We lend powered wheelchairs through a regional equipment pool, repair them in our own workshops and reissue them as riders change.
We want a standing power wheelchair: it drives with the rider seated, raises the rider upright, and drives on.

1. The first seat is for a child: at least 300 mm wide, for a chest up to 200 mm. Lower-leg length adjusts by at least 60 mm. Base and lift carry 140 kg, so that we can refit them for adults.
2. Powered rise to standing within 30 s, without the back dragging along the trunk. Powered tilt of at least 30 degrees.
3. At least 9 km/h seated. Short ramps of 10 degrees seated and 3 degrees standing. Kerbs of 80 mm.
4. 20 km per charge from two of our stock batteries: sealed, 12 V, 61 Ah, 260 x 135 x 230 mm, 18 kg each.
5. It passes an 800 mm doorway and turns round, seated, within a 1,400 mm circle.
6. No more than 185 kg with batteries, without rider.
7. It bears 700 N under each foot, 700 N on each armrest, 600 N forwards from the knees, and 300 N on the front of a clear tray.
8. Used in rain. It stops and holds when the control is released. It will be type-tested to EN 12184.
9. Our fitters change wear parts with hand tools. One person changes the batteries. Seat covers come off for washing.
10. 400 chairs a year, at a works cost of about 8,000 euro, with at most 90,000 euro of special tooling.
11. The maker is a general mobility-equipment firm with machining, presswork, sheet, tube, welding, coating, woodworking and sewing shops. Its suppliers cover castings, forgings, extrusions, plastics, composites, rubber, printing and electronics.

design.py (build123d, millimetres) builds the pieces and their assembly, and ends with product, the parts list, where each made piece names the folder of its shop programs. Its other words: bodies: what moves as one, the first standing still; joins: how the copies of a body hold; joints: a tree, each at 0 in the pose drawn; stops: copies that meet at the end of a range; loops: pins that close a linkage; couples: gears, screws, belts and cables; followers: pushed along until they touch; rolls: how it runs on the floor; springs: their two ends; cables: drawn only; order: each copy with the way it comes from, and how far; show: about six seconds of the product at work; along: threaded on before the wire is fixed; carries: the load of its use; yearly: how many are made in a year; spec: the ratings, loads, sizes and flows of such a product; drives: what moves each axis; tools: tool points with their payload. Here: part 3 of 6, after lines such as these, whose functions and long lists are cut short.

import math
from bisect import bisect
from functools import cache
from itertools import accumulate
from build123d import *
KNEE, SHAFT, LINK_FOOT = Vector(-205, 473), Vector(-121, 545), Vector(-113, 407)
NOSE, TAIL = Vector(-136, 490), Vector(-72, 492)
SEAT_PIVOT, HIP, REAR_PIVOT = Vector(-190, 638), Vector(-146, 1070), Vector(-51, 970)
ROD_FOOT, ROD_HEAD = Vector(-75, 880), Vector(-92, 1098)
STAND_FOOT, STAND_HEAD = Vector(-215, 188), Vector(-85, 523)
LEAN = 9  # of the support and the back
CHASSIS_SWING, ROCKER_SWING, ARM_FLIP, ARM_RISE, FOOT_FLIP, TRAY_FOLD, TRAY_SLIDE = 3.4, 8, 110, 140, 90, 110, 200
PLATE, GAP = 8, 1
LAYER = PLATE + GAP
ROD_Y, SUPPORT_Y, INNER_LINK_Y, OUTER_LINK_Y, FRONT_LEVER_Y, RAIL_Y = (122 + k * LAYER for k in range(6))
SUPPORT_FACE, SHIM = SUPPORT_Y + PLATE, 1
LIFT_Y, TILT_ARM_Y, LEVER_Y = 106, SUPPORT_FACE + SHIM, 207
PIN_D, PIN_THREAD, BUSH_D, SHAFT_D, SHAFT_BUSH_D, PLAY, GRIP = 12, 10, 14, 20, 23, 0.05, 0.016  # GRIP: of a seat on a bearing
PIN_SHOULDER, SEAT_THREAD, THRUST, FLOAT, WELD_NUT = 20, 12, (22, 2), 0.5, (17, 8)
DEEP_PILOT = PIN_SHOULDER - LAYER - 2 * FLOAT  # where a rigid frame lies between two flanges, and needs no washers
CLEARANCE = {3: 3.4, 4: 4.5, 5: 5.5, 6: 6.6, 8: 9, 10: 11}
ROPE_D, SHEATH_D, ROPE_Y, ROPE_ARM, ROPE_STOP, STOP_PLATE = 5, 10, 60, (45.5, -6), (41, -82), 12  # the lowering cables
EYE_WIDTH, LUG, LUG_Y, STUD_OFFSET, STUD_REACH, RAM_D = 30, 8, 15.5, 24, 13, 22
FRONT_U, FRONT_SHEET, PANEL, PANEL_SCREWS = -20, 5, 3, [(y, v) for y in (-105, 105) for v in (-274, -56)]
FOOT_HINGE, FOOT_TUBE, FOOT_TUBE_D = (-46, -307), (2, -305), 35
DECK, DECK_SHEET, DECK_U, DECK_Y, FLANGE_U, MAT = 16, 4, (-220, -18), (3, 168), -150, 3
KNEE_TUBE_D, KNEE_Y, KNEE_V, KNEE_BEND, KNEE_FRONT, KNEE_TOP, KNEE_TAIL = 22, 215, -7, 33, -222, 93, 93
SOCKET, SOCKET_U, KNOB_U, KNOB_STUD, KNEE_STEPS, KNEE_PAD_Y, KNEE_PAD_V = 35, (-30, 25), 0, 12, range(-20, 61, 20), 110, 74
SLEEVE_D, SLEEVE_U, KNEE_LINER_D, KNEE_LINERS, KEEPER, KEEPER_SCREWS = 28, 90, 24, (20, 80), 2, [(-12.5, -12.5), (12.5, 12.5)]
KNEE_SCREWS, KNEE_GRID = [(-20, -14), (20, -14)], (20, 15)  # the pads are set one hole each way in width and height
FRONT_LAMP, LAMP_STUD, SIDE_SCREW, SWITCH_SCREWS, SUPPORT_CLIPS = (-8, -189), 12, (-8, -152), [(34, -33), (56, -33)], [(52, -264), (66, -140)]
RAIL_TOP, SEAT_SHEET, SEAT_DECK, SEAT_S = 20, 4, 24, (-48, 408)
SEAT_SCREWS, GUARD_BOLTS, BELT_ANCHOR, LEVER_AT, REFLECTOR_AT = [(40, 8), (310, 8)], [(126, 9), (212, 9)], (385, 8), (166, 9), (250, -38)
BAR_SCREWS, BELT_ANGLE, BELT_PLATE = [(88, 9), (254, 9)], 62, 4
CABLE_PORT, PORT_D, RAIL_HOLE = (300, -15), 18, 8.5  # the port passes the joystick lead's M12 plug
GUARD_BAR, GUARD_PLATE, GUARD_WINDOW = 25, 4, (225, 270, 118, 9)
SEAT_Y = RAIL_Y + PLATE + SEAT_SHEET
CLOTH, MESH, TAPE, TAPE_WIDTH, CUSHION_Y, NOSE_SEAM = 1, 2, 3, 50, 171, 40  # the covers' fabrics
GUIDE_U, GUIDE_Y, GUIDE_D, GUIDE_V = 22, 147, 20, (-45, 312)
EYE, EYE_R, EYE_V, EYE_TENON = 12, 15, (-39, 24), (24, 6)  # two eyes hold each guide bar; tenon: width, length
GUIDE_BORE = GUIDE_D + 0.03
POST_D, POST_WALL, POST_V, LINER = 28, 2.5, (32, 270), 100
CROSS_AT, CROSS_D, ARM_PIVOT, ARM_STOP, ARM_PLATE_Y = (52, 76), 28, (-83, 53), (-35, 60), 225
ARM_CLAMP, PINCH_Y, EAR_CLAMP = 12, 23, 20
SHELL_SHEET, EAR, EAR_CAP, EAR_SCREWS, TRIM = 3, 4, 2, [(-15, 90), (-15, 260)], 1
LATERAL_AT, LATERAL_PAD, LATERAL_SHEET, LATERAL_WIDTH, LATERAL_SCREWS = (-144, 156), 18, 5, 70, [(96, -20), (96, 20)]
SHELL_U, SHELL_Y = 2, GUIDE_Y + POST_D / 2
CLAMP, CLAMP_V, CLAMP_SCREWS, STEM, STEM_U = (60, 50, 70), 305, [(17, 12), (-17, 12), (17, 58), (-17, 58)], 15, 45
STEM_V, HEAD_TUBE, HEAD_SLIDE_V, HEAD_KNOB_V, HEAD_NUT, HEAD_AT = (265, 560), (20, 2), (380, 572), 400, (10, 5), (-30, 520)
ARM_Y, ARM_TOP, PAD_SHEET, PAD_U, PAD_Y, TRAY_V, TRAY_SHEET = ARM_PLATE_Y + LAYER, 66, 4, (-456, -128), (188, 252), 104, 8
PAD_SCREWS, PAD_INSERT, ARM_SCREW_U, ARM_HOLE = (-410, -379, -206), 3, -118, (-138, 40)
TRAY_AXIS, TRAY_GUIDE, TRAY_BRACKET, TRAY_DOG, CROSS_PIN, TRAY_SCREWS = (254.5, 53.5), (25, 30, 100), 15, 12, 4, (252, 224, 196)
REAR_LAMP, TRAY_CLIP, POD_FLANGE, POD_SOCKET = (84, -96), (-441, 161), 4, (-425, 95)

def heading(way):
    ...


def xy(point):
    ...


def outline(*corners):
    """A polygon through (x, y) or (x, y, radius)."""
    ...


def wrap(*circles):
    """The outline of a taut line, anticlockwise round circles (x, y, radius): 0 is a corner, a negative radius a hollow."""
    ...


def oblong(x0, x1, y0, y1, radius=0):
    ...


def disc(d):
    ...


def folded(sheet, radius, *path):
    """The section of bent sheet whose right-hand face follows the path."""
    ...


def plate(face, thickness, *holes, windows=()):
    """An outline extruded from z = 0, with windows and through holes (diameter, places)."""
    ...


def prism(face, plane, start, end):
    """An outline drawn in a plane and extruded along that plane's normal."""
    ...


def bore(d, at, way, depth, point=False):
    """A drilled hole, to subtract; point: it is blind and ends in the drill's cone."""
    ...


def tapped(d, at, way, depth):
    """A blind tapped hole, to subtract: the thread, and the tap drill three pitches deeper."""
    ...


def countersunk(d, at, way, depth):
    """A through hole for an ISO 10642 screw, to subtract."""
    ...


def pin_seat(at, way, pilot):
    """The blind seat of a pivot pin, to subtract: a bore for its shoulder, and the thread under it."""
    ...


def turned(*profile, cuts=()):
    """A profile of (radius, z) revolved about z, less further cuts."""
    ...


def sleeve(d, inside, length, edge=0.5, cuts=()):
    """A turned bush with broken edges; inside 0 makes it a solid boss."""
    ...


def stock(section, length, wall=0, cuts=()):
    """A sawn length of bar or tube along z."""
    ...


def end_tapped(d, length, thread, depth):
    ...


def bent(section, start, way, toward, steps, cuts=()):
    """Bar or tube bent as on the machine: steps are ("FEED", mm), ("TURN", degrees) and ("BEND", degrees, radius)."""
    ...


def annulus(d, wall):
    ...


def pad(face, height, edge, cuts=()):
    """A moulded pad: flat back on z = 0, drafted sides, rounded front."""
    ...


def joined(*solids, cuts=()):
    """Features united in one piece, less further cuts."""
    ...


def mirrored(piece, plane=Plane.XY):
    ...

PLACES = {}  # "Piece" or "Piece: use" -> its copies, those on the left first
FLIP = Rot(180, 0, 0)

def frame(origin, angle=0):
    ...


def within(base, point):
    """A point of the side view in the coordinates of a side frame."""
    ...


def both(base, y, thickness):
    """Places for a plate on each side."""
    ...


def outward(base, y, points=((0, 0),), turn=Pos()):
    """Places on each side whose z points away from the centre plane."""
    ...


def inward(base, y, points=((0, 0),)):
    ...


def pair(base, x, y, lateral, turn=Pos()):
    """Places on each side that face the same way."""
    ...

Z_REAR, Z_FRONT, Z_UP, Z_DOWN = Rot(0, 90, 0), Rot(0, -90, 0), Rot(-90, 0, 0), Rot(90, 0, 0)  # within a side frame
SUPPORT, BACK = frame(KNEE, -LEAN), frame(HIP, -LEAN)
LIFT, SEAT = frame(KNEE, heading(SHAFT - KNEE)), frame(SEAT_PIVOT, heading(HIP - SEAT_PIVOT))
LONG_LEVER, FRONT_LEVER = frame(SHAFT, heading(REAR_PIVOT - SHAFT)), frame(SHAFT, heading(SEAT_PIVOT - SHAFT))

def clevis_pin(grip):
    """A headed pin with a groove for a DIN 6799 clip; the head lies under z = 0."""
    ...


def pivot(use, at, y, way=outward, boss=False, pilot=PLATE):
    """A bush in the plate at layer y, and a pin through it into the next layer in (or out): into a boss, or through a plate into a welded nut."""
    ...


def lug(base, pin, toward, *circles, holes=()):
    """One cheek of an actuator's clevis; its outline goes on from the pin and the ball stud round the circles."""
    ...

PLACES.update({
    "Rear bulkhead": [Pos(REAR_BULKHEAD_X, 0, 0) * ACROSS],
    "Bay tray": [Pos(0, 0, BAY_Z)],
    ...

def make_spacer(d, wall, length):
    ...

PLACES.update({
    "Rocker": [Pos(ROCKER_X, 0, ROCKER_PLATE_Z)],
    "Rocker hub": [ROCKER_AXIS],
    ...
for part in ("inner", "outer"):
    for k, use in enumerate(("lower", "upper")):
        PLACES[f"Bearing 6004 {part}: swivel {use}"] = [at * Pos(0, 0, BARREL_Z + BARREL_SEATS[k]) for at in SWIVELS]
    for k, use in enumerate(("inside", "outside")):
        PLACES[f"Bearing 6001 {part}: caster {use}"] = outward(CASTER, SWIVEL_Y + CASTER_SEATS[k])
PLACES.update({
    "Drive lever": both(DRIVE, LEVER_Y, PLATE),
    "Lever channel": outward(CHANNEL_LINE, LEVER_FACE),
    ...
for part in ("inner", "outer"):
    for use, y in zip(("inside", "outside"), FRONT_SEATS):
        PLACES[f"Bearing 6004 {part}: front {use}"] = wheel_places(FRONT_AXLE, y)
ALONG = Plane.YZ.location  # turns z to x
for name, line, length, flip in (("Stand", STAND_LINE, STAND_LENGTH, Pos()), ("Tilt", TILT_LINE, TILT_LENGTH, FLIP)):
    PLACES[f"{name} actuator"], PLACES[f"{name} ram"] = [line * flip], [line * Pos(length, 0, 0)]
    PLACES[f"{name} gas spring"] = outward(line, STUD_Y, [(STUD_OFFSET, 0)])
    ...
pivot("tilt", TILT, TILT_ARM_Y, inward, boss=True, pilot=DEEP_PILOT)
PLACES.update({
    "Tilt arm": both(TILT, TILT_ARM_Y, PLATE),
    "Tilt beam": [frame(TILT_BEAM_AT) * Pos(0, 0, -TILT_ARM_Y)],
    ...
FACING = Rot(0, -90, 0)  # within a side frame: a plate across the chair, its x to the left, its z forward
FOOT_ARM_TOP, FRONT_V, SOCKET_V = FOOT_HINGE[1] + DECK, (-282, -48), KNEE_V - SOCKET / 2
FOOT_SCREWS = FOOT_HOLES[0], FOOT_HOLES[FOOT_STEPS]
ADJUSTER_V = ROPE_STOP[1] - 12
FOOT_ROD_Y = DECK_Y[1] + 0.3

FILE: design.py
@cache
def make_foot_rod():
    return end_tapped(PIN_D, 2 * FOOT_ROD_Y, 6, 12)


@cache
def make_foot_spacer():
    return make_spacer(18, 2.5, DECK_Y[1] - DECK_SHEET - SUPPORT_FACE - PLATE - 0.5)


def deck_outline(inset, rear):
    """The footplate in plan: x along the chair, y outward."""
    return outline((rear, DECK_Y[0] + inset), (rear, DECK_Y[1] - inset), (DECK_U[0] + inset, DECK_Y[1] - inset, 62 - inset), (DECK_U[0] + inset, DECK_Y[0] + inset, 14))


@cache
def make_footplate_left():
    """A channel with a rounded toe; the origin is on the hinge."""
    (inner, outer), top, fold = DECK_Y, DECK + DECK_SHEET, 2 * DECK_SHEET
    across = Plane(x_dir=(0, 0, 1), z_dir=(-1, 0, 0), origin=(0, 0, 0))
    with BuildPart() as foot:
        add(prism(folded(DECK_SHEET, DECK_SHEET, (outer, 0), (outer, top), (inner, top), (inner, 0)), across, -DECK_U[1], -FLANGE_U))
        add(prism(deck_outline(0, FLANGE_U - 6), Plane.XZ, -top, -DECK))
        add(prism(oblong(FLANGE_U - 6, FLANGE_U, inner + fold + 2, outer - fold - 2), Plane.XZ, -top, -DECK))
        for y in (inner, outer - DECK_SHEET):
            add(prism(outline((FLANGE_U, -12, 4), (11, -12, 10), (11, 10, 10), (DECK_U[1], 10), (FLANGE_U, 10)), Plane.XY, y, y + DECK_SHEET))
        add(bore(PIN_D + 0.3, (0, 0, 0), (0, 0, 1), outer), mode=Mode.SUBTRACT)
    return foot.part


@cache
def make_footplate_right():
    return mirrored(make_footplate_left())


@cache
def make_mat_right():
    with BuildPart() as mat:
        extrude(deck_outline(5, DECK_U[1] - 2), MAT, taper=3)
        with BuildSketch(Plane.XY.offset(MAT - 1)):
            with Locations(((DECK_U[0] + DECK_U[1]) / 2, sum(DECK_Y) / 2)), GridLocations(0, 30, 1, 5):
                Rectangle(240, 3)
        extrude(amount=1, mode=Mode.SUBTRACT)
    return mat.part


@cache
def make_mat_left():
    return mirrored(make_mat_right(), Plane.XZ)


@cache
def make_socket_bracket():
    return plate(oblong(-20, 20, 0, KNEE_Y + 10 - SUPPORT_Y - PLATE, 2), PLATE)


@cache
def make_knee_socket():
    length, half = SOCKET_U[1] - SOCKET_U[0], SOCKET / 2
    keeper = [tapped(3, (*p, 0), (0, 0, 1), 8) for p in KEEPER_SCREWS]
    return stock(oblong(-half, half, -half, half), length, cuts=[bore(KNEE_LINER_D, (0, 0, 0), (0, 0, 1), length), bore(6, (0, half, KNOB_U - SOCKET_U[0]), (0, -1, 0), half), *keeper])


@cache
def make_knee_sleeve():
    """It lengthens the socket to 120. Both are lined, so that the knee support slides out without cocking."""
    return make_spacer(SLEEVE_D, (SLEEVE_D - KNEE_LINER_D) / 2, SLEEVE_U - SOCKET_U[1])


@cache
def make_liner_keeper():
    half = SOCKET / 2
    return plate(oblong(-half, half, -half, half, 2), KEEPER, (KNEE_TUBE_D + 1, [(0, 0)]), (CLEARANCE[3], KEEPER_SCREWS))


def knee_tube_path():
    leg, rise, span, bend = KNEE_TAIL - KNEE_FRONT - KNEE_BEND, KNEE_TOP - KNEE_V - 2 * KNEE_BEND, 2 * (KNEE_Y - KNEE_BEND), ("BEND", 90, KNEE_BEND)
    return (KNEE_TAIL, KNEE_V, KNEE_Y), (-1, 0, 0), (0, 1, 0), [("FEED", leg), bend, ("FEED", rise), ("TURN", 90), bend, ("FEED", span), bend, ("FEED", rise), ("TURN", -90), bend, ("FEED", leg)]


KNEE_PLATE_U, KNEE_PLATE = KNEE_FRONT + KNEE_TUBE_D / 2, 4


@cache
def make_knee_tube():
    """The stud of each knob stands in one of a row of holes."""
    return bent(annulus(KNEE_TUBE_D, 2), *knee_tube_path(), cuts=[bore(CLEARANCE[6], (u, KNEE_V, side * KNEE_Y), (0, 1, 0), KNEE_TUBE_D) for u in KNEE_STEPS for side in (1, -1)])


@cache
def make_knee_plate():
    across, up = KNEE_GRID
    holes = {(x + i * across, y + k * up) for x, y in KNEE_SCREWS for i in (-1, 0, 1) for k in (-1, 0, 1)}
    return plate(oblong(-60, 60, -38, 28, 10), KNEE_PLATE, (CLEARANCE[6], sorted(holes)))


@cache
def make_knee_insert():
    return plate(oblong(-60, 60, -26, 26, 10), KNEE_PLATE, (6, KNEE_SCREWS))


KNEE_ROLL_Z = 24


@cache
def make_knee_pad():
    """A roll across the chair with a hollow for the knee; its flat back is on z = 0."""
    with BuildPart() as knee:
        add(Pos(0, 0, KNEE_ROLL_Z) * ALONG * turned((0, -80), (41, -80, 16), (41, 80, 16), (0, 80)))
        split(bisect_by=Plane.XY)
        add(bore(112, (0, -50, KNEE_ROLL_Z + 62), (0, 1, 0), 100), mode=Mode.SUBTRACT)
    return knee.part


@cache
def make_lamp():
    """Oval LED indicator on a hollow stud, whose tapped hole passes the lead's plug."""
    return joined(pad(wrap((-13, 0, 8), (13, 0, 8)), 8, 4), bore(LAMP_STUD, (0, 0, 0), (0, 0, -1), PLATE), cuts=[Pos(0, 0, 8) * make_lamp_lens()])


@cache
def make_lamp_lens():
    return turned((0, -4), (3.5, -4), (3.5, -2), (2.5, -2), (2.5, 0), (7, 0), (6, 4, 3), (0, 4.5))


@cache
def make_limit_switch():
    (u0, v), (u1, _) = SWITCH_SCREWS
    return joined(plate(oblong(u0 - 4, u1 + 4, v - 6, v + 10, 1), 10, (3.2, SWITCH_SCREWS)), cuts=[bore(4.1, (PLUNGER[0], v + 10, 5), (0, -1, 0), 8)])


PLUNGER = (41, -16.5)  # its tip, which the lifting lever presses in by 1.6 of 3 mm when the seat is down


@cache
def make_switch_holder():
    """The switch's screws reach it through wide holes, so the switch is set 3 mm either way."""
    (u0, v), (u1, _) = SWITCH_SCREWS
    return plate(wrap((u0, v, 8), (u1, v, 8)), PLATE, (3, SWITCH_SCREWS))


SWITCH_Y = LIFT_Y + 10


@cache
def make_switch_block():
    (u0, v), (u1, _) = SWITCH_SCREWS
    return plate(oblong(u0 - 7, u1 + 4, v - 7.5, v + 7.5), SUPPORT_Y - SWITCH_Y, (CLEARANCE[3], SWITCH_SCREWS))


@cache
def make_switch_plunger():
    return turned((0, -11), (2, -11), (2, 0, 1.5), (0, 0))


HINGE = SUPPORT * Pos(*FOOT_HINGE)
KNEE_PLATES = pair(SUPPORT, KNEE_PLATE_U + KNEE_PLATE, KNEE_PAD_V, KNEE_PAD_Y, FACING)
SOCKETS = pair(SUPPORT, SOCKET_U[0], KNEE_V, KNEE_Y, Z_REAR)
pivot("knee", SUPPORT, SUPPORT_Y, boss=True, pilot=DEEP_PILOT)
PLACES.update({
    "Support plate": both(SUPPORT, SUPPORT_Y, PLATE),
    "Front plate": [SUPPORT * Pos(FRONT_U + FRONT_SHEET, 0) * FACING],
    "Front panel": [SUPPORT * Pos(FRONT_U, 0) * FACING],
    "Button screw M5x8: panel": [SUPPORT * Pos(FRONT_U - PANEL, v, y) * Z_FRONT for y, v in PANEL_SCREWS],
    "Rope stop": [SUPPORT * Pos(0, ROPE_STOP[1]) * Z_UP],
    "Rope adjuster": pair(SUPPORT, ROPE_STOP[0], ADJUSTER_V, ROPE_Y, Z_UP),
    "Adjuster nut: lower": pair(SUPPORT, *ROPE_STOP, ROPE_Y, Z_DOWN),
    "Adjuster nut: upper": pair(SUPPORT, ROPE_STOP[0], ROPE_STOP[1] + STOP_PLATE, ROPE_Y, Z_UP),
    "Button screw M5x8: support": outward(SUPPORT, SUPPORT_Y + PLATE, [SIDE_SCREW]),
    "Foot bracket left": outward(SUPPORT, SUPPORT_FACE)[:1],
    "Foot bracket right": outward(SUPPORT, SUPPORT_FACE)[1:],
    "Countersunk screw M8x16: foot": outward(SUPPORT, SUPPORT_FACE + PLATE, FOOT_SCREWS),
    "Foot tube": [SUPPORT * Pos(*FOOT_TUBE, -SUPPORT_Y)],
    "Stand foot lug": both(SUPPORT * Pos(*FOOT_TUBE), LUG_Y, LUG),
    "Foot rod": [HINGE * Pos(0, 0, -FOOT_ROD_Y)],
    "Foot spacer": outward(HINGE, SUPPORT_FACE + PLATE + 0.2),
    "Wide washer M6: foot": outward(HINGE, FOOT_ROD_Y),
    "Button screw M6x12: foot": outward(HINGE, FOOT_ROD_Y + 1.6),
    "Footplate left": [HINGE],
    "Footplate right": [HINGE],
    "Mat left": [HINGE * Pos(0, DECK + DECK_SHEET, 0) * Z_UP],
    "Mat right": [HINGE * Pos(0, DECK + DECK_SHEET, 0) * Z_UP],
    "Socket bracket": [SUPPORT * Pos(0, SOCKET_V - PLATE * (side < 0), side * (SUPPORT_Y + PLATE)) * Rot(side * 90, 0, 0) for side in (1, -1)],
    "Knee socket": SOCKETS,
    "Knee sleeve": pair(SUPPORT, SOCKET_U[1], KNEE_V, KNEE_Y, Z_REAR),
    "Socket liner": SOCKETS,
    "Sleeve liner": pair(SUPPORT, SLEEVE_U - KNEE_LINERS[1], KNEE_V, KNEE_Y, Z_REAR),
    "Liner keeper": [at * Pos(0, 0, -KEEPER) for at in SOCKETS],
    "Button screw M3x8: keeper": [at * Pos(*p, -KEEPER) * FLIP for at in SOCKETS for p in KEEPER_SCREWS],
    "Knob: knee": pair(SUPPORT, KNOB_U, KNEE_V + SOCKET / 2 - KNOB_STUD, KNEE_Y, Z_UP),
    "Knee tube": [SUPPORT],
    "Knee tube plug": [SUPPORT * Pos(KNEE_TAIL, KNEE_V, side * KNEE_Y) * Z_REAR for side in (1, -1)],
    "Knee plate": KNEE_PLATES,
    "Knee insert": [at * Rot(0, 180, 0) for at in KNEE_PLATES],
    "Knee pad": [at * Rot(0, 180, 0) * Pos(0, 0, KNEE_PLATE) for at in KNEE_PLATES],
    "Button screw M6x8": [at * Pos(*p, KNEE_PLATE) for at in KNEE_PLATES for p in KNEE_SCREWS],
    "Lamp: front": outward(SUPPORT * Pos(*FRONT_LAMP) * Rot(0, 0, 90), SUPPORT_Y + PLATE),
    "Lamp lens: front": outward(SUPPORT, SUPPORT_Y + PLATE + 8, [FRONT_LAMP]),
    "Limit switch": [SUPPORT * Pos(0, 0, LIFT_Y)],
    "Switch block": [SUPPORT * Pos(0, 0, SWITCH_Y)],
    "Switch plunger": [SUPPORT * Pos(*PLUNGER, LIFT_Y + 5) * Z_UP],
    "Switch holder": [SUPPORT * Pos(0, 0, SUPPORT_Y + PLATE)],
    "Cap screw M3x40": inward(SUPPORT, LIFT_Y, SWITCH_SCREWS)[:2],

    "Cable clip: support": [SUPPORT * Pos(*p, SUPPORT_Y) * FLIP * Rot(0, 0, 90) for p in SUPPORT_CLIPS],
})

# ---- Standing linkage
LIFT_LENGTH, LEVER_LENGTH, SEAT_LENGTH = (SHAFT - KNEE).length, (REAR_PIVOT - SHAFT).length, (HIP - SEAT_PIVOT).length
SHAFT_BODY_D, SHAFT_END, LIFT_R, LIFT_TOP, BEAM, BEAM_SPAN, BEAM_N = 32, FRONT_LEVER_Y + PLATE + 0.2, 24, 10, (50, 20), (40, 316), -22
BEAM_CABLE_N, THIMBLE_R, KNEE_SHAFT_D, KNEE_SHAFT_END, LIFT_NOSE = -36, 15, 25, SUPPORT_Y - GAP - FLOAT, -28
LINK_CLIP_Y, LINK_HEAD_Y, NOSE_HEAD_Y = ROD_Y - THRUST[1] - FLOAT, *(y + PLATE + THRUST[1] + FLOAT for y in (OUTER_LINK_Y, INNER_LINK_Y))


@cache
def make_lift_plate():
    face = wrap((0, 0, LIFT_R), (LIFT_LENGTH, 0, LIFT_R), (LIFT_NOSE + 6, LIFT_R - 8, 8))
    return plate(face, PLATE, (KNEE_SHAFT_D + 0.2, [(0, 0)]), (SHAFT_BODY_D + 0.2, [(LIFT_LENGTH, 0)]))


@cache
def make_knee_shaft():
    r, end = KNEE_SHAFT_D / 2, KNEE_SHAFT_END
    return turned((0, -end), (r - 1, -end), (r, 1 - end), (r, end - 1), (r - 1, end), (0, end), cuts=[pin_seat((0, 0, side * end), (0, 0, -side), DEEP_PILOT) for side in (-1, 1)])


@cache
def make_lift_top():
    return plate(oblong(LIFT_NOSE, 80, -LIFT_Y, LIFT_Y), LIFT_TOP)


@cache
def make_rope_lug():
    top = LIFT_R - LIFT_TOP - ROPE_ARM[1]
    return plate(wrap((0, 0, 15), (26, top, 0), (-24, top, 0)), PLATE, (PIN_D, [(0, 0)]))


@cache
def make_rope_thimble():
    """The rope's swaged eye lies in its groove, and it turns on a pin."""
    r, hole = THIMBLE_R, BUSH_D / 2
    return turned((hole, 0), (r, 0), (r, 1.3), (r - 4, 1.3, 2.5), (r - 4, 6.7, 2.5), (r, 6.7), (r, PLATE), (hole, PLATE))


@cache
def make_main_shaft():
    r, body, seat = (SHAFT_D - PLAY) / 2, SHAFT_BODY_D / 2, SUPPORT_Y - GAP
    half = [(body, seat - 0.5), (body - 0.5, seat), (r, seat), (r, SHAFT_END - 0.5), (r - 0.5, SHAFT_END), (0, SHAFT_END)]
    return turned(*[(x, -z) for x, z in half[::-1]], *half, cuts=[tapped(8, (0, 0, side * SHAFT_END), (0, 0, -side), 16) for side in (-1, 1)])


@cache
def make_stand_head_lug():
    return lug(frame(SHAFT), STAND_HEAD, STAND_FOOT, "stud", "pin", (0, 0, 22), holes=[(SHAFT_BODY_D + 0.2, [(0, 0)])])


def end_cap(d, height):
    """A turned cap for a countersunk M8 screw."""
    return turned((4.5, 0), (d / 2, 0), (d / 2, height - 1), (d / 2 - 1, height), (9, height), (4.5, height - 4.5))


@cache
def make_shaft_cap():
    return end_cap(38, 6)


@cache
def make_shaft_spacer():
    return sleeve(28, SHAFT_D + 0.2, FRONT_LEVER_Y - GAP - SUPPORT_Y - PLATE - 0.8)


@cache
def make_lever_nose():
    nose = within(LONG_LEVER, NOSE)
    return plate(wrap((*nose, 14), (0, 0, 25), (72, -30, 13), (172, -30, 13), (172, 11, 13), (152, 18, 6), (128, 16, -10), (70, 0, 14)), PLATE, (SHAFT_BUSH_D, [(0, 0)]), (PIN_D, [nose]), (14, [(168, 3)]), (11, [(57, 0)]))


@cache
def make_lever_beam():
    width, depth = BEAM
    return stock(oblong(-width / 2, width / 2, -depth / 2, depth / 2, 4), BEAM_SPAN[1] - BEAM_SPAN[0], 2.5)


@cache
def make_beam_plug():
    """Its head stands on z = 0. The lamp's lead, plug and all, is drawn through the beam first, and lies in a slot."""
    x, y = BEAM[0] / 2, BEAM[1] / 2
    head, shank = prism(oblong(-x, x, -y, y, 4), Plane.XY, 0, 2), prism(oblong(2.47 - x, x - 2.47, 2.47 - y, y - 2.47, 1.53), Plane.XY, -10, 0)
    return joined(head, shank, cuts=[prism(oblong(4 - x, x - 4, 4 - y, y - 4, 1), Plane.XY, -10, 0), prism(wrap((BEAM_CABLE_N - BEAM_N, 0, 1.75), (-x - 2, 0, 1.75)), Plane.XY, -10, 2)])


@cache
def make_lever_tail():
    rod = within(LONG_LEVER, ROD_FOOT)
    return plate(wrap((230, -14, 22), (325, -8, 22), (LEVER_LENGTH, 0, 20), (*rod, 18), (290, 32, -22)), PLATE, (PIN_D, [rod]), (16.2, [(LEVER_LENGTH, 0)]), (11, [(235, -16), (290, -16)]))


@cache
def make_lever_boss():
    top, thread, seat = FRONT_LEVER_Y - GAP - SUPPORT_Y - PLATE, PIN_THREAD / 2, PIN_D / 2
    return turned((thread, -PLATE), (8, -PLATE), (8, 0), (12.5, 0), (12.5, top - 0.5), (12, top), (seat, top), (seat, top - PLATE), (thread, top - PLATE))


def link(length, radius, *holes):
    return plate(wrap((0, 0, radius), (length, 0, radius)), PLATE, *[(d, [(x, 0)]) for d, x in zip(holes, (0, length))])


@cache
def make_inner_link():
    """One lies on each side of the support plate and the lever's nose, so their pins are in double shear."""
    return link((NOSE - LINK_FOOT).length, 15, BUSH_D, BUSH_D)


@cache
def make_link_pin():
    return clevis_pin(LINK_HEAD_Y - LINK_CLIP_Y)


@cache
def make_nose_pin():
    return clevis_pin(NOSE_HEAD_Y - LINK_CLIP_Y)


@cache
def make_outer_link():
    return link((TAIL - LINK_FOOT).length, 15, BUSH_D, PIN_D)


@cache
def make_back_rod():
    return link((ROD_HEAD - ROD_FOOT).length, 13, BUSH_D, BUSH_D)


@cache
def make_front_lever():
    seat, tail = within(FRONT_LEVER, SEAT_PIVOT), within(FRONT_LEVER, TAIL)
    return plate(wrap((*seat, 18), (0, 0, 25), (*tail, 16), (0, -6, 28)), PLATE, (SHAFT_BUSH_D, [(0, 0)]), (PIN_D, [seat]), (BUSH_D, [tail]))


@cache
def make_rear_lever():
    rear, half = within(BACK, REAR_PIVOT), EYE_TENON[0] / 2 + 0.1
    face = wrap((0, 0, 22), (18, -42, 16), (*REAR_LAMP, 19), (*rear, 24), (75, -22, -30), (GUIDE_U, 10, 20))
    slots = [oblong(GUIDE_U - half, GUIDE_U + half, v - EYE / 2 - 0.1, v + EYE / 2 + 0.1) for v in EYE_V]
    return plate(face, PLATE, (PIN_D, [(0, 0)]), (BUSH_D, [rear]), (LAMP_STUD, [REAR_LAMP]), windows=slots)


def guide_pin_hole(z):
    return bore(CROSS_PIN, (-EYE_R, 0, z), (1, 0, 0), 2 * EYE_R)


@cache
def make_guide_eye():
    """About the bar, y outward. Its tenon is welded into the rear lever, and both eyes are then reamed in line."""
    r, face, half = EYE_R, FRONT_LEVER_Y - GUIDE_Y, EYE_TENON[0] / 2
    side = [(r, -r, r - 1), (r, face), (half, face), (half, face + EYE_TENON[1])]
    return plate(outline(*side, *[(-c[0], *c[1:]) for c in side[::-1]]), EYE, (GUIDE_BORE, [(0, 0)]))


@cache
def make_guide_foot():
    """The lower eye, to which the bar is pinned."""
    return joined(make_guide_eye(), cuts=[guide_pin_hole(EYE / 2)])


@cache
def make_guide_bar():
    """No weld touches it."""
    return stock(disc(GUIDE_D), GUIDE_V[1] - GUIDE_V[0], cuts=[guide_pin_hole(EYE_V[0] - GUIDE_V[0])])


pivot("rope", LIFT * Pos(*ROPE_ARM), ROPE_Y - PLATE / 2)
pivot("tail", frame(TAIL, heading(TAIL - LINK_FOOT)), FRONT_LEVER_Y)
pivot("rear", frame(REAR_PIVOT), FRONT_LEVER_Y, boss=True)
pivot("seat", frame(SEAT_PIVOT), RAIL_Y)
pivot("hip", BACK, RAIL_Y)
pivot("rod foot", frame(ROD_FOOT), ROD_Y, inward)
pivot("rod head", frame(ROD_HEAD, -LEAN), ROD_Y, inward)
for use, at, head in (("link", frame(LINK_FOOT), LINK_HEAD_Y), ("nose", frame(NOSE), NOSE_HEAD_Y)):
    PLACES[f"{use.title()} pin"], PLACES[f"Clip: {use}"] = inward(at, head), inward(at, LINK_CLIP_Y - 0.1)
    PLACES[f"Pivot bush: {use} outside"], PLACES[f"Pivot bush: {use} inside"] = outward(at, INNER_LINK_Y), inward(at, ROD_Y + PLATE)
    PLACES[f"Thrust washer: {use} outside"], PLACES[f"Thrust washer: {use} inside"] = inward(at, head - 0.1), outward(at, LINK_CLIP_Y + 0.1)
PLACES.update({
    "Lift plate": both(LIFT, LIFT_Y, PLATE),
    "Lift top": [LIFT * Pos(0, LIFT_R - LIFT_TOP, 0) * Z_UP],
    "Knee shaft": [LIFT],
    "Rope lug": both(LIFT * Pos(*ROPE_ARM), ROPE_Y - PLATE / 2 - LAYER, PLATE),
    "Rope thimble": outward(LIFT, ROPE_Y - PLATE / 2, [ROPE_ARM]),
    "Main shaft": [frame(SHAFT)],
    "Stand head lug": both(frame(SHAFT), LUG_Y, LUG),
    "Shaft bush: long lever": outward(frame(SHAFT), SUPPORT_Y),
    "Shaft bush: front lever": outward(frame(SHAFT), FRONT_LEVER_Y),
    "Shaft spacer": outward(frame(SHAFT), SUPPORT_Y + PLATE + 0.4),
    "Shaft cap": outward(frame(SHAFT), SHAFT_END),
    "Countersunk screw M8x16: shaft": outward(frame(SHAFT), SHAFT_END + 6),
    "Lever nose": both(LONG_LEVER, SUPPORT_Y, PLATE),
    "Lever beam": pair(LONG_LEVER, BEAM_SPAN[0], BEAM_N, SUPPORT_Y - BEAM[1] / 2, ALONG),
    "Beam plug: foot": pair(LONG_LEVER, BEAM_SPAN[0], BEAM_N, SUPPORT_Y - BEAM[1] / 2, ALONG * FLIP),
    "Beam plug: head": pair(LONG_LEVER, BEAM_SPAN[1], BEAM_N, SUPPORT_Y - BEAM[1] / 2, ALONG),
    "Lever tail": both(LONG_LEVER, SUPPORT_Y, PLATE),
    "Lever boss": outward(frame(REAR_PIVOT), SUPPORT_Y + PLATE),
    "Inner link: outside": both(frame(LINK_FOOT, heading(NOSE - LINK_FOOT)), INNER_LINK_Y, PLATE),
    "Inner link: inside": both(frame(LINK_FOOT, heading(NOSE - LINK_FOOT)), ROD_Y, PLATE),
    "Outer link": both(frame(LINK_FOOT, heading(TAIL - LINK_FOOT)), OUTER_LINK_Y, PLATE),
    "Pivot bush: outer link": outward(frame(LINK_FOOT), OUTER_LINK_Y),
    "Front lever": both(FRONT_LEVER, FRONT_LEVER_Y, PLATE),
    "Rear lever": both(BACK, FRONT_LEVER_Y, PLATE),
    "Guide bar": pair(BACK, GUIDE_U, GUIDE_V[0], GUIDE_Y, Z_UP),
    **{name: outward(BACK, GUIDE_Y, [(GUIDE_U, v)], Z_DOWN * Pos(0, 0, -EYE / 2)) for name, v in zip(("Guide foot", "Guide eye"), EYE_V)},
    "Guide pin": pair(BACK, GUIDE_U - EYE_R, EYE_V[0], GUIDE_Y, Z_REAR),
    "Back rod": both(frame(ROD_FOOT, heading(ROD_HEAD - ROD_FOOT)), ROD_Y, PLATE),
    "Lamp: rear": outward(BACK * Pos(*REAR_LAMP) * Rot(0, 0, -45), FRONT_LEVER_Y + PLATE),
    "Lamp lens: rear": outward(BACK, FRONT_LEVER_Y + PLATE + 8, [REAR_LAMP]),
})

# ---- Seat
CUSHION_N = SEAT_DECK + SEAT_SHEET
GUARD_PLATE_Y = SEAT_Y + GUARD_BAR


@cache
def make_seat_rail():
    arm = (SHAFT - SEAT_PIVOT).length
    with BuildSketch() as clear:  # the way of the shaft's cap
        SlotArc(Edge.make_circle(arm, start_angle=-75, end_angle=-26), 44)
    face = outline((SEAT_S[0], RAIL_TOP, 6), (SEAT_S[0], -45, 20), (205, -45), (225, -54, 20), (330, -54, 40), (SEAT_LENGTH + 20, -20, 18), (SEAT_LENGTH + 20, RAIL_TOP, 18))
    row = [(s, -24) for s in range(150, 351, 25) if s not in (REFLECTOR_AT[0], CABLE_PORT[0])]  # for accessories
    return plate(face, PLATE, (BUSH_D, [(0, 0), (SEAT_LENGTH, 0)]), (6, [*SEAT_SCREWS, *GUARD_BOLTS, *BAR_SCREWS, REFLECTOR_AT]), (8, [BELT_ANCHOR]), (RAIL_HOLE, row), (PORT_D, [CABLE_PORT]), windows=[clear.sketch])


@cache
def make_seat_plate():
    start, across = 22, Plane(x_dir=(0, 0, 1), z_dir=(-1, 0, 0), origin=(0, 0, 0))
    with BuildPart() as seat:
        add(prism(folded(SEAT_SHEET, SEAT_SHEET, (SEAT_Y, -3), (SEAT_Y, CUSHION_N), (-SEAT_Y, CUSHION_N), (-SEAT_Y, -3)), across, -SEAT_S[1], -start))
        add(prism(outline((start, -168), (start, 168), (SEAT_S[0], 168, 15), (SEAT_S[0], -168, 15)), Plane.XZ, -CUSHION_N, -SEAT_DECK))
        add([bore(CLEARANCE[6], (*p, -SEAT_Y), (0, 0, 1), 2 * SEAT_Y) for p in (*SEAT_SCREWS, *GUARD_BOLTS, *BAR_SCREWS)], mode=Mode.SUBTRACT)
        add(bore(CLEARANCE[8], (*BELT_ANCHOR, -SEAT_Y), (0, 0, 1), 2 * SEAT_Y), mode=Mode.SUBTRACT)
    return seat.part


def grown(face, margin):
    return Face(face.outer_wire().offset_2d(margin, Kind.INTERSECTION)) if margin else face


def cut_to(solid, face, low, high):
    """What lies inside an outline, between two heights."""
    with BuildPart() as part:
        add(solid)
        add(prism(face, Plane.XY, low, high), mode=Mode.INTERSECT)
    return part.part


CUSHION_S, CUSHION_EDGE, SKIRT = (SEAT_S[0] + 4, SEAT_S[1] + 9), 17, 10  # a form reaches so far under its cover
SEAM_S = CUSHION_S[0] - MESH + NOSE_SEAM


@cache
def seat_form(margin):
    """The seat's foam, or with a margin the outside of a cover. Higher under the thighs than under the pelvis."""
    (front, rear), half = CUSHION_S, CUSHION_Y + margin
    side = outline((front, -SKIRT), (rear, -SKIRT), (rear - 3, 75, 24), (235, 73, 200), (110, 97, 200), (front + 4, 99, 24))
    with BuildPart() as cushion:
        add(prism(grown(side, margin), Plane.XZ, -half, half))
        fillet([edge for edge in cushion.edges() if abs(edge.center().Y) > half - 1 and edge.center().Z > 1], CUSHION_EDGE + margin)
    return cushion.part


def seat_part(shape, front=SEAT_S[0], rear=SEAT_LENGTH):
    return cut_to(shape, oblong(front, rear, -SEAT_Y, SEAT_Y), 0, 120)


@cache
def make_seat_cushion():
    return seat_part(seat_form(0))


@cache
def make_seat_cover():
    """Breathing stretch fabric."""
    return seat_part(seat_form(CLOTH) - seat_form(0), front=SEAM_S)


@cache
def make_cover_nose():
    """Spacer mesh, through which the foam breathes."""
    return seat_part(seat_form(MESH) - seat_form(0), rear=SEAM_S)


@cache
def make_seat_base():
    (front, rear), half = CUSHION_S, CUSHION_Y + CLOTH
    return plate(oblong(front - CLOTH, rear + CLOTH / 2, -half, half, CUSHION_EDGE + CLOTH), CLOTH, windows=[Pos(sum(CUSHION_S) / 2, 0) * zip_band(SEAT_ZIP)])


ZIP_WIDTH, SEAT_ZIP, BACK_ZIP = 30, 420, 310


def zip_band(length):
    return oblong(-length / 2, length / 2, -ZIP_WIDTH / 2, ZIP_WIDTH / 2)


@cache
def make_zip(length):
    """Its band fills a window in a cover's base, through which the foam comes out; its teeth lie under z = 0."""
    return joined(prism(zip_band(length), Plane.XY, 0, CLOTH), prism(oblong(5 - length / 2, length / 2 - 5, -3, 3), Plane.XY, -1, 0))


TAPE_LENGTH, TAPE_Y = 300, 95


@cache
def make_cushion_tape():
    """The hook side is stuck to the chair, and the loop side is sewn to a cover's base."""
    return plate(oblong(-TAPE_LENGTH / 2, TAPE_LENGTH / 2, -TAPE_WIDTH / 2, TAPE_WIDTH / 2, 3), TAPE)


def guard_window():
    start, end, n, half = GUARD_WINDOW
    return outline((start - 25, n, 4), ((start + end) / 2, n - half - 2, 90), (end + 25, n, 4), ((start + end) / 2, n + half + 2, 90))


@cache
def make_guard_bar():
    """About its row of holes."""
    half = GUARD_BAR / 2
    cuts = [bore(CLEARANCE[6], (s, 0, 0), (0, 0, 1), GUARD_BAR) for s, _ in GUARD_BOLTS] + [countersunk(6, (s, 0, GUARD_BAR), (0, 0, -1), GUARD_BAR) for s, _ in BAR_SCREWS]
    return joined(prism(oblong(-half, half, 0, GUARD_BAR), Plane.YZ, BAR_SCREWS[0][0] - 12, BAR_SCREWS[1][0] + 12), cuts=[*cuts, bore(6, (LEVER_AT[0], 0, 0), (0, 0, 1), GUARD_BAR)])


@cache
def make_guard_plate():
    """It sits on the heads of the bar's two screws, and the clamping lever holds it there."""
    face = outline((112, -3, 8), (226, -3, 8), (226, 50, 60), (280, 90, 80), (376, 90, 28), (376, 148, 28), (185, 148, 200), (68, 132, 22), (68, 84, 22), (112, 84, 14))
    return plate(face, GUARD_PLATE, (10.5, GUARD_BOLTS), (CLEARANCE[6], [LEVER_AT]), (12, [(95, 109), (125, 112), (155, 116), (187, 50), (206, 76), (320, 120), (345, 120)]), windows=[guard_window()])


@cache
def make_guard_pad_right():
    face = wrap((66, 110, 26), (240, 122, 62), (362, 96, 40), (338, 126, 62), (250, 130, 61), (125, 122, 40))
    return pad(face, GUARD_BAR - 2.5, 9, cuts=[prism(guard_window(), Plane.XY, 0, GUARD_BAR)])


@cache
def make_guard_pad_left():
    return mirrored(make_guard_pad_right(), Plane.XZ)


@cache
def make_clamp_lever():
    """Adjustable clamping lever with an M6 stud."""
    return joined(turned((0, -16), (3, -16), (3, 0), (7, 0), (8, 22, 3), (0, 22)), prism(wrap((0, 0, 6), (64, 0, 5)), Plane.XY, 13, 21))


@cache
def make_reflector():
    return joined(pad(oblong(-37, 37, -15, 15, 3), 8, 1.5), bore(6, (0, 0, 0), (0, 0, -1), PLATE))


BELT_END, BELT_BAR, BELT_WIDTH = Pos(*BELT_ANCHOR) * Rot(0, 0, BELT_ANGLE), (37, 45), 50


@cache
def make_belt_plate():
    """The webbing is looped through its slot and sewn."""
    (near, far), half = BELT_BAR, BELT_WIDTH / 2
    face = wrap((0, 0, 11), (near - 2, -half, 10), (near - 2, half, 10))
    return plate(face, BELT_PLATE, (CLEARANCE[8], [(0, 0)]), windows=[oblong(near - 4, near, -half - 1, half + 1, 1)])


@cache
def make_belt():
    """Lap belt, closed over the empty seat, with its spare length hanging from the left anchor."""
    (near, far), half, top, y, web = BELT_BAR, BELT_WIDTH / 2, 192, SEAT_Y, 2
    rear, front = (xy((BELT_END * Pos(far + 1, side * half)).position) for side in (-1, 1))
    leg = outline(rear, (446, 70, 30), (358, top), (308, top), (389, 72, 6), front)
    legs = [prism(leg, Plane.XY, z, z + web) for z in (y, -y - web)]
    eye = oblong(near - web, far + web, -web, BELT_PLATE + web, web) - oblong(near, far, 0, BELT_PLATE)
    eyes = [BELT_END * Pos(0, 0, z) * prism(eye.face(), Plane.XZ, -half, half) for z in (y, -y - BELT_PLATE)]
    lap = prism(outline((358, y + web), (308, y + web), (165, 0), (308, -y - web), (358, -y - web), (220, 0)), Plane.XZ, -top, web - top)
    buckle = prism(oblong(150, 220, -30, 30, 10), Plane.XZ, -top - 22, web - top)
    end = prism(outline((160, top + 6), (160, top - 22), (58, top - 16), (67, top + 26, 6), (126, top + 2)), Plane.XY, -1, 1)
    spare = outline((442, 42, 8), (436, -16, 20), (330, -68, 200), (238, -128, 60), (172, -128, 10), (176, -96, 10), (232, -88, 40), (312, -32, 100), (398, -6, 20), (402, 54, 8))
    fold = BELT_END * prism(oblong(near, far, 4 - half, -4), Plane.XY, y + BELT_PLATE + 1, y + 10)
    return joined(*legs, *eyes, lap, buckle, end, fold, prism(spare, Plane.XY, y + 9, y + 9 + web))


PLACES.update({
    "Seat rail": both(SEAT, RAIL_Y, PLATE),
    "Seat plate": [SEAT],
    "Button screw M6x10: seat": outward(SEAT, SEAT_Y, SEAT_SCREWS),
    "Cable bush: seat": [SEAT * Pos(*CABLE_PORT, RAIL_Y + PLATE) * FLIP],
    "Cushion tape: seat": pair(SEAT, sum(SEAT_S) / 2, CUSHION_N, TAPE_Y, Z_UP),
    "Seat base": [SEAT * Pos(0, CUSHION_N + TAPE, 0) * Z_UP],
    "Seat zip": [SEAT * Pos(sum(CUSHION_S) / 2, CUSHION_N + TAPE, 0) * Z_UP],
    **dict.fromkeys(("Seat cushion", "Seat cover", "Cover nose"), [SEAT * Pos(0, CUSHION_N + TAPE + CLOTH, 0) * Z_UP]),
    "Guard bar": outward(SEAT, SEAT_Y, [(0, LEVER_AT[1])]),
    "Countersunk screw M6x35": outward(SEAT, GUARD_PLATE_Y, BAR_SCREWS),
    "Guard plate": both(SEAT, GUARD_PLATE_Y, GUARD_PLATE),
    "Guard pad right": [SEAT * Pos(0, 0, -GUARD_PLATE_Y)],
    "Guard pad left": [SEAT * Pos(0, 0, GUARD_PLATE_Y) * FLIP],
    "Cap screw M6x35": outward(SEAT, GUARD_PLATE_Y, GUARD_BOLTS),
    "Clamp lever": outward(SEAT * Pos(*LEVER_AT) * Rot(0, 0, 112), GUARD_PLATE_Y + GUARD_PLATE),
    "Reflector": outward(SEAT, RAIL_Y + PLATE, [REFLECTOR_AT]),
    "Belt": [SEAT],
    "Belt plate": both(SEAT * BELT_END, SEAT_Y, BELT_PLATE),
    "Button screw M8x16: belt": outward(SEAT, SEAT_Y + BELT_PLATE, [BELT_ANCHOR]),
})

# ---- Back, headrest, armrests and tray
WING_Y, ARM_FACE, PAD_V = SHELL_Y - SHELL_SHEET, ARM_Y + PLATE, ARM_TOP + PAD_SHEET
LATERAL, LATERAL_Y, ARM_DISC_D = Pos(*LATERAL_AT) * Rot(0, 0, LEAN - 3), WING_Y - TRIM - LATERAL_SHEET / 2, 62
LATERAL_HOLES = [xy((LATERAL * Pos(*p)).position) for p in LATERAL_SCREWS]
ARM_CLAMP_V = [CROSS_AT[1] + side * (CROSS_D + ARM_CLAMP) / 2 for side in (-1, 1)]
CLAMP_LOW_V = ARM_CLAMP_V[0] - ARM_CLAMP / 2


@cache
def make_post():
    return make_spacer(POST_D, POST_WALL, POST_V[1] - POST_V[0])


@cache
def make_post_lug():
    """It carries the head of a rod, and the armrests' clamps stand on it at their lowest."""
    u, v = rod = within(BACK, ROD_HEAD)
    edge = GUIDE_U + math.sqrt((POST_D / 2) ** 2 - (GUIDE_Y - SUPPORT_Y - PLATE) ** 2)  # where it meets the post
    return plate(outline((edge, POST_V[0] + 1), (u - 6, v - 14, 8), (u + 14, v - 14, 13), (u + 14, CLAMP_LOW_V, 13), (edge, CLAMP_LOW_V)), PLATE, (PIN_D, [rod]))


PINCH_EARS, COLLAR_R = (-13, 12), POST_D / 2 + 5


@cache
def make_arm_clamp():
    """A slit collar on a post, y outward. Four are welded to the back tube, and set the height of armrests and tray."""
    (front, rear), r, reach = PINCH_EARS, COLLAR_R, CROSS_AT[0] - GUIDE_U + 10
    face = outline((-r, -r, 16), (reach, -r, 4), (reach, 14, 4), (rear, 15, 2), (rear, PINCH_Y + 8, 2), (front, PINCH_Y + 8, 2), (front, 15), (-r, 9, 8))
    at = lambda x: (x, PINCH_Y, ARM_CLAMP / 2)
    collar = plate(face, ARM_CLAMP, (POST_D + 0.3, [(0, 0)]), windows=[oblong(-1.5, 1.5, 0, PINCH_Y + 9)])
    return joined(collar, cuts=[bore(CLEARANCE[6], at(0), (1, 0, 0), rear), bore(6, at(0), (-1, 0, 0), -front)])


@cache
def make_back_tube():
    return make_spacer(CROSS_D, 5, 2 * ARM_PLATE_Y)


EAR_CLAMP_V = ARM_CLAMP_V[1] + ARM_CLAMP / 2 + ARM_RISE


@cache
def make_ear_clamp():
    """A slit collar at the top of a post, y outward, with its lug to the rear. It goes on after the armrests' clamps, which stand under it at their highest."""
    (inner, outer), r, end = PINCH_EARS, COLLAR_R, PINCH_Y + 7
    face = outline((-r, -r, 16), (9, -r, 8), (15, inner), (end, inner, 2), (end, outer, 2), (15, outer), (9, r + 1, 8), (-r, r + 1))
    at = (PINCH_Y, 0, EAR_CLAMP / 2)
    collar = plate(face, EAR_CLAMP, (POST_D + 0.3, [(0, 0)]), windows=[oblong(0, end + 1, -1.5, 1.5)])
    return joined(collar, cuts=[bore(CLEARANCE[6], at, (0, 1, 0), outer), bore(6, at, (0, -1, 0), -inner)])


@cache
def make_ear():
    """It is welded to the front of its clamp."""
    (u, v), rear = EAR_SCREWS[1], GUIDE_U - COLLAR_R
    return plate(outline((-14, EAR_CLAMP_V - v, 10), (rear - u, EAR_CLAMP_V - v), (rear - u, 12, 6), (-14, 18, 10)), EAR, (CLEARANCE[5], [(0, 0)]))


@cache
def make_lower_ear():
    """It meets the post under the armrests' clamps."""
    (u, v), low, rear = EAR_SCREWS[0], POST_V[0], GUIDE_U + 8
    face = outline((u - 14, low, 20), (rear, low, 2), (rear, CLAMP_LOW_V - 2, 2), (u + 14, CLAMP_LOW_V - 2, 4), (u + 14, v + 14, 12), (u - 14, v + 14, 12))
    return plate(face, EAR, (CLEARANCE[5], [(u, v)]))


@cache
def make_ear_cap():
    return plate(outline((-16, -19, 2), (15, -19, 18), (15, 19, 18), (-16, 19, 2)), EAR_CAP, (CLEARANCE[5], [(0, 0)]))


HOUSING_R = 29
HOUSING_SCREW = (CROSS_AT[0] + HOUSING_R, CROSS_AT[1])


@cache
def make_arm_plate():
    bar = plate(wrap((*ARM_PIVOT, HOUSING_R), (*CROSS_AT, HOUSING_R)), PLATE, (PIN_D, [ARM_PIVOT]), (8, [ARM_STOP, CROSS_AT]))
    return joined(bar, cuts=[tapped(5, (*HOUSING_SCREW, PLATE / 2), (-1, 0, 0), 9)])


@cache
def make_housing_cap():
    return end_cap(2 * HOUSING_R, 12)


SHELL_V, SHELL_FOLD = (48, 378), SHELL_U - 9


def wing_outline():
    (low, high), fold = SHELL_V, SHELL_FOLD
    return outline((fold, low), (fold, high), (fold - 6, high), (fold - 12, 332, 30), (-86, 262, 50), (-86, 215, 60), (-70, 155, 100), (-72, low, 25))


@cache
def make_back_shell():
    """A channel whose wings hold the trunk. The slots lie 8 ahead of the bend"""
    (low, high), fold = SHELL_V, SHELL_FOLD
    slots = [wrap((-28, v, 2.5), (-17, v, 2.5)) for v in (127, 202)] + [oblong(-27, -15, 146, 181, 3)]
    wing = plate(wing_outline(), SHELL_SHEET, (CLEARANCE[5], EAR_SCREWS + LATERAL_HOLES), (RIVET_NUT[0], [CHEST_AT]), windows=slots)
    with BuildPart() as shell:
        add(prism(folded(SHELL_SHEET, 6, (fold - 1, -SHELL_Y), (SHELL_U, -SHELL_Y), (SHELL_U, SHELL_Y), (fold - 1, SHELL_Y)), Plane.XZ, -high, -low))
        add([Pos(0, 0, z) * wing for z in (WING_Y, -SHELL_Y)])
        add([bore(CLEARANCE[5], (*p, -SHELL_Y), (0, 0, 1), 2 * SHELL_Y) for p in EAR_SCREWS], mode=Mode.SUBTRACT)
        add([bore(CLEARANCE[5], (SHELL_U, CLAMP_V + v, y), (-1, 0, 0), SHELL_SHEET) for y, v in CLAMP_SCREWS], mode=Mode.SUBTRACT)
    return shell.part


@cache
def make_edge_trim():
    """A rubber channel on the front edge of a wing, which lies between z = 0 and its thickness."""
    edge = wing_outline().outer_wire()
    band = (Face(edge.offset_2d(2)) - Face(edge.offset_2d(-2).offset_2d(0)).moved(Pos(9, 0))) & outline((-120, 72), (-45, 72), (-45, 285), (-14, 312), (-40, 340), (-120, 340))
    return joined(prism(band.face(), Plane.XY, -TRIM, SHELL_SHEET + TRIM), cuts=[prism(wing_outline(), Plane.XY, 0, SHELL_SHEET)])


BACK_V_SPAN, BACK_HALF = (39, 383), WING_Y - LATERAL_SHEET - 2.5 - CLOTH


@cache
def back_form(margin):
    """The back's foam, or with a margin the outside of its cover: bolsters at both sides of a hollow 220 to 245 wide, with pockets for the lateral pads; z points forward."""
    (low, high), half, pocket = BACK_V_SPAN, BACK_HALF, LATERAL_Y - LATERAL_PAD - CLOTH - 1 + margin
    side = outline((low, -SKIRT), (high, -SKIRT), (high - 3, 28, 23), (289, 123, 110), (190, 145, 120), (73, 93, 80), (low + 3, 69, 21))
    flank = [(half, -SKIRT), (half - 4, 160), (half - 25, 160), (half - 40, 43, 50)]
    with BuildPart() as cushion:
        add(prism(grown(side, margin), Plane.YZ, -half - 5, half + 5))
        add(prism(grown(outline(*flank, *[(-c[0], *c[1:]) for c in flank[::-1]]), margin), Plane.XZ, -400, 0), mode=Mode.INTERSECT)
        for hand in (1, -1):
            sections = [Pos(0, 0, z + margin) * oblong(hand * (pocket - lean), hand * 170, LATERAL_AT[1] - below + margin / 2, LATERAL_AT[1] + above - margin, 4 - margin) for z, lean, below, above in ((76, 0, 56, 58), (156, 4, 116, 62))]
            loft(sections, ruled=True, mode=Mode.SUBTRACT)
    return cushion.part


def back_part(shape):
    return cut_to(shape, oblong(-SHELL_Y, SHELL_Y, 0, 400), 0, 160)


@cache
def make_back_cushion():
    return back_part(back_form(0))


@cache
def make_back_cover():
    return back_part(back_form(CLOTH) - back_form(0))


@cache
def make_back_base():
    (low, high), half = BACK_V_SPAN, BACK_HALF + CLOTH / 2
    return plate(oblong(-half, half, low - CLOTH / 2, high + CLOTH / 2, 1), CLOTH, windows=[Pos(0, sum(BACK_V_SPAN) / 2) * Rot(0, 0, 90) * zip_band(BACK_ZIP)])


CHEST_AT, CHEST_WEB, CHEST_FRONT, RIVET_NUT = (-21, 226), (25, 2), -241, (7, 10, 1.5)  # web: width, thickness; nut: shank, flange, flange's thickness


@cache
def make_rivet_nut():
    """Drawn without the bulge that holds it behind the sheet; its flange stands on z = 0."""
    shank, rim, flange = RIVET_NUT
    return turned((2.5, -9.5), (shank / 2, -9.5), (shank / 2, 0), (rim / 2, 0), (rim / 2, flange), (2.75, flange), (2.75, -4), (2.5, -4))


@cache
def make_chest_strap():
    """Half of it, from the eyelet on a wing to the buckle. Closed over the empty seat, it lies within the tray's cut-out, so the tray can rise past it."""
    (width, web), middle, front = CHEST_WEB, -SHELL_Y - RIVET_NUT[2], CHEST_FRONT - CHEST_AT[0]
    band = prism(folded(web, 8, (front, middle), (front, middle + 70), (-144, 0), (12, 0)), Plane.XZ, -width / 2, width / 2)
    buckle = prism(oblong(front - 9, front + 3, middle, middle + 28, 2), Plane.XZ, -16, 16)
    return joined(band, buckle, cuts=[bore(CLEARANCE[5], (0, 0, 0), (0, 0, 1), web)])


def lateral_outline():
    return oblong(-40, 110, -LATERAL_WIDTH / 2, LATERAL_WIDTH / 2, 14)


@cache
def make_lateral_plate():
    return plate(lateral_outline(), LATERAL_SHEET, (5, LATERAL_SCREWS))


LATERAL_SIZE = (110, 100)


@cache
def lateral_form(margin):
    """Half of a lateral pad's foam, or with a margin the outside of its cover; it runs on past the pad's rear."""
    x, y = (size / 2 - MESH + margin for size in LATERAL_SIZE)
    return pad(oblong(-x, x + 30, -y, y, 18 + margin), LATERAL_PAD - MESH + margin, 8 + margin)


def lateral_part(shape, low):
    return cut_to(shape, square(LATERAL_SIZE[0]), low, LATERAL_PAD)


@cache
def make_lateral_pad():
    """Two enclose the front of a lateral plate, so that only foam meets the ribs and the arm."""
    rear = LATERAL_SIZE[0] / 2
    draft = prism(outline((rear, 0), (rear + 1, 0), (rear + 1, LATERAL_PAD), (rear - 0.6, LATERAL_PAD)), Plane.XZ, -rear, rear)
    return joined(lateral_part(lateral_form(0), 0), cuts=[prism(lateral_outline(), Plane.XY, 0, LATERAL_SHEET / 2), draft])


def both_halves(half):
    return joined(half, half.mirror(Plane.XY))


@cache
def make_lateral_cover():
    """A sock of spacer mesh, drawn over both pads from the front."""
    return lateral_part(both_halves(lateral_form(MESH)) - both_halves(lateral_form(0)), -LATERAL_PAD)


@cache
def make_lateral_hem():
    """Elastic, so that it closes the sock round the plate and yet stretches over the pads."""
    y, (across, along) = LATERAL_SIZE[1] / 2, (LATERAL_SHEET / 2 + 0.5, LATERAL_WIDTH / 2 + 1)
    return plate(oblong(-LATERAL_PAD, LATERAL_PAD, -y, y, 10), CLOTH, windows=[oblong(-across, across, -along, along, 1)])


@cache
def make_head_clamp():
    """A block with a square hole for the stem; z runs up the back."""
    depth, width, height = CLAMP
    u, half = STEM_U - SHELL_U, STEM / 2 + 0.1
    cuts = [prism(oblong(u - half, u + half, -half, half), Plane.XY, 0, height), bore(6, (depth, 0, height / 2), (-1, 0, 0), depth - u)]
    return stock(oblong(0, depth, -width / 2, width / 2), height, cuts=cuts + [tapped(5, (0, y, v), (1, 0, 0), 12) for y, v in CLAMP_SCREWS])


def square(across, radius=0):
    return oblong(-across / 2, across / 2, -across / 2, across / 2, radius)


HEAD_SLIDE_U = STEM_U + (HEAD_TUBE[0] - STEM) / 2 - HEAD_TUBE[1]  # its knob draws its front wall against the stem


@cache
def make_head_stem():
    return stock(square(STEM), STEM_V[1] - STEM_V[0])


def head_tube(length, cuts=()):
    across, wall = HEAD_TUBE
    return stock(square(across, wall + 0.5), length, wall, cuts)


@cache
def make_head_slide():
    low, high = HEAD_SLIDE_V
    return head_tube(high - low, [bore(CLEARANCE[6], (0, 0, HEAD_KNOB_V - low), (1, 0, 0), HEAD_TUBE[0])])


@cache
def make_head_arm():
    return head_tube(HEAD_SLIDE_U - HEAD_TUBE[0] / 2 - HEAD_AT[0])


@cache
def make_head_plug():
    """Its head stands on z = 0."""
    across, wall = HEAD_TUBE
    inside = across - 2 * wall
    return joined(prism(square(across, wall + 0.5), Plane.XY, 0, 3), prism(square(inside + 0.06, 0.53), Plane.XY, -10, 0), cuts=[prism(square(inside - 3), Plane.XY, -10, 0)])


@cache
def make_head_plate():
    return plate(oblong(-80, 80, -35, 35, 20), 4)


@cache
def make_head_pad():
    return pad(oblong(-115, 115, -52, 52, 42), 70, 20, cuts=[bore(300, (0, -60, 200), (0, 1, 0), 120)])


ARM_SCREW = (ARM_SCREW_U - ARM_PIVOT[0], -27)  # in the lower edge, for accessories
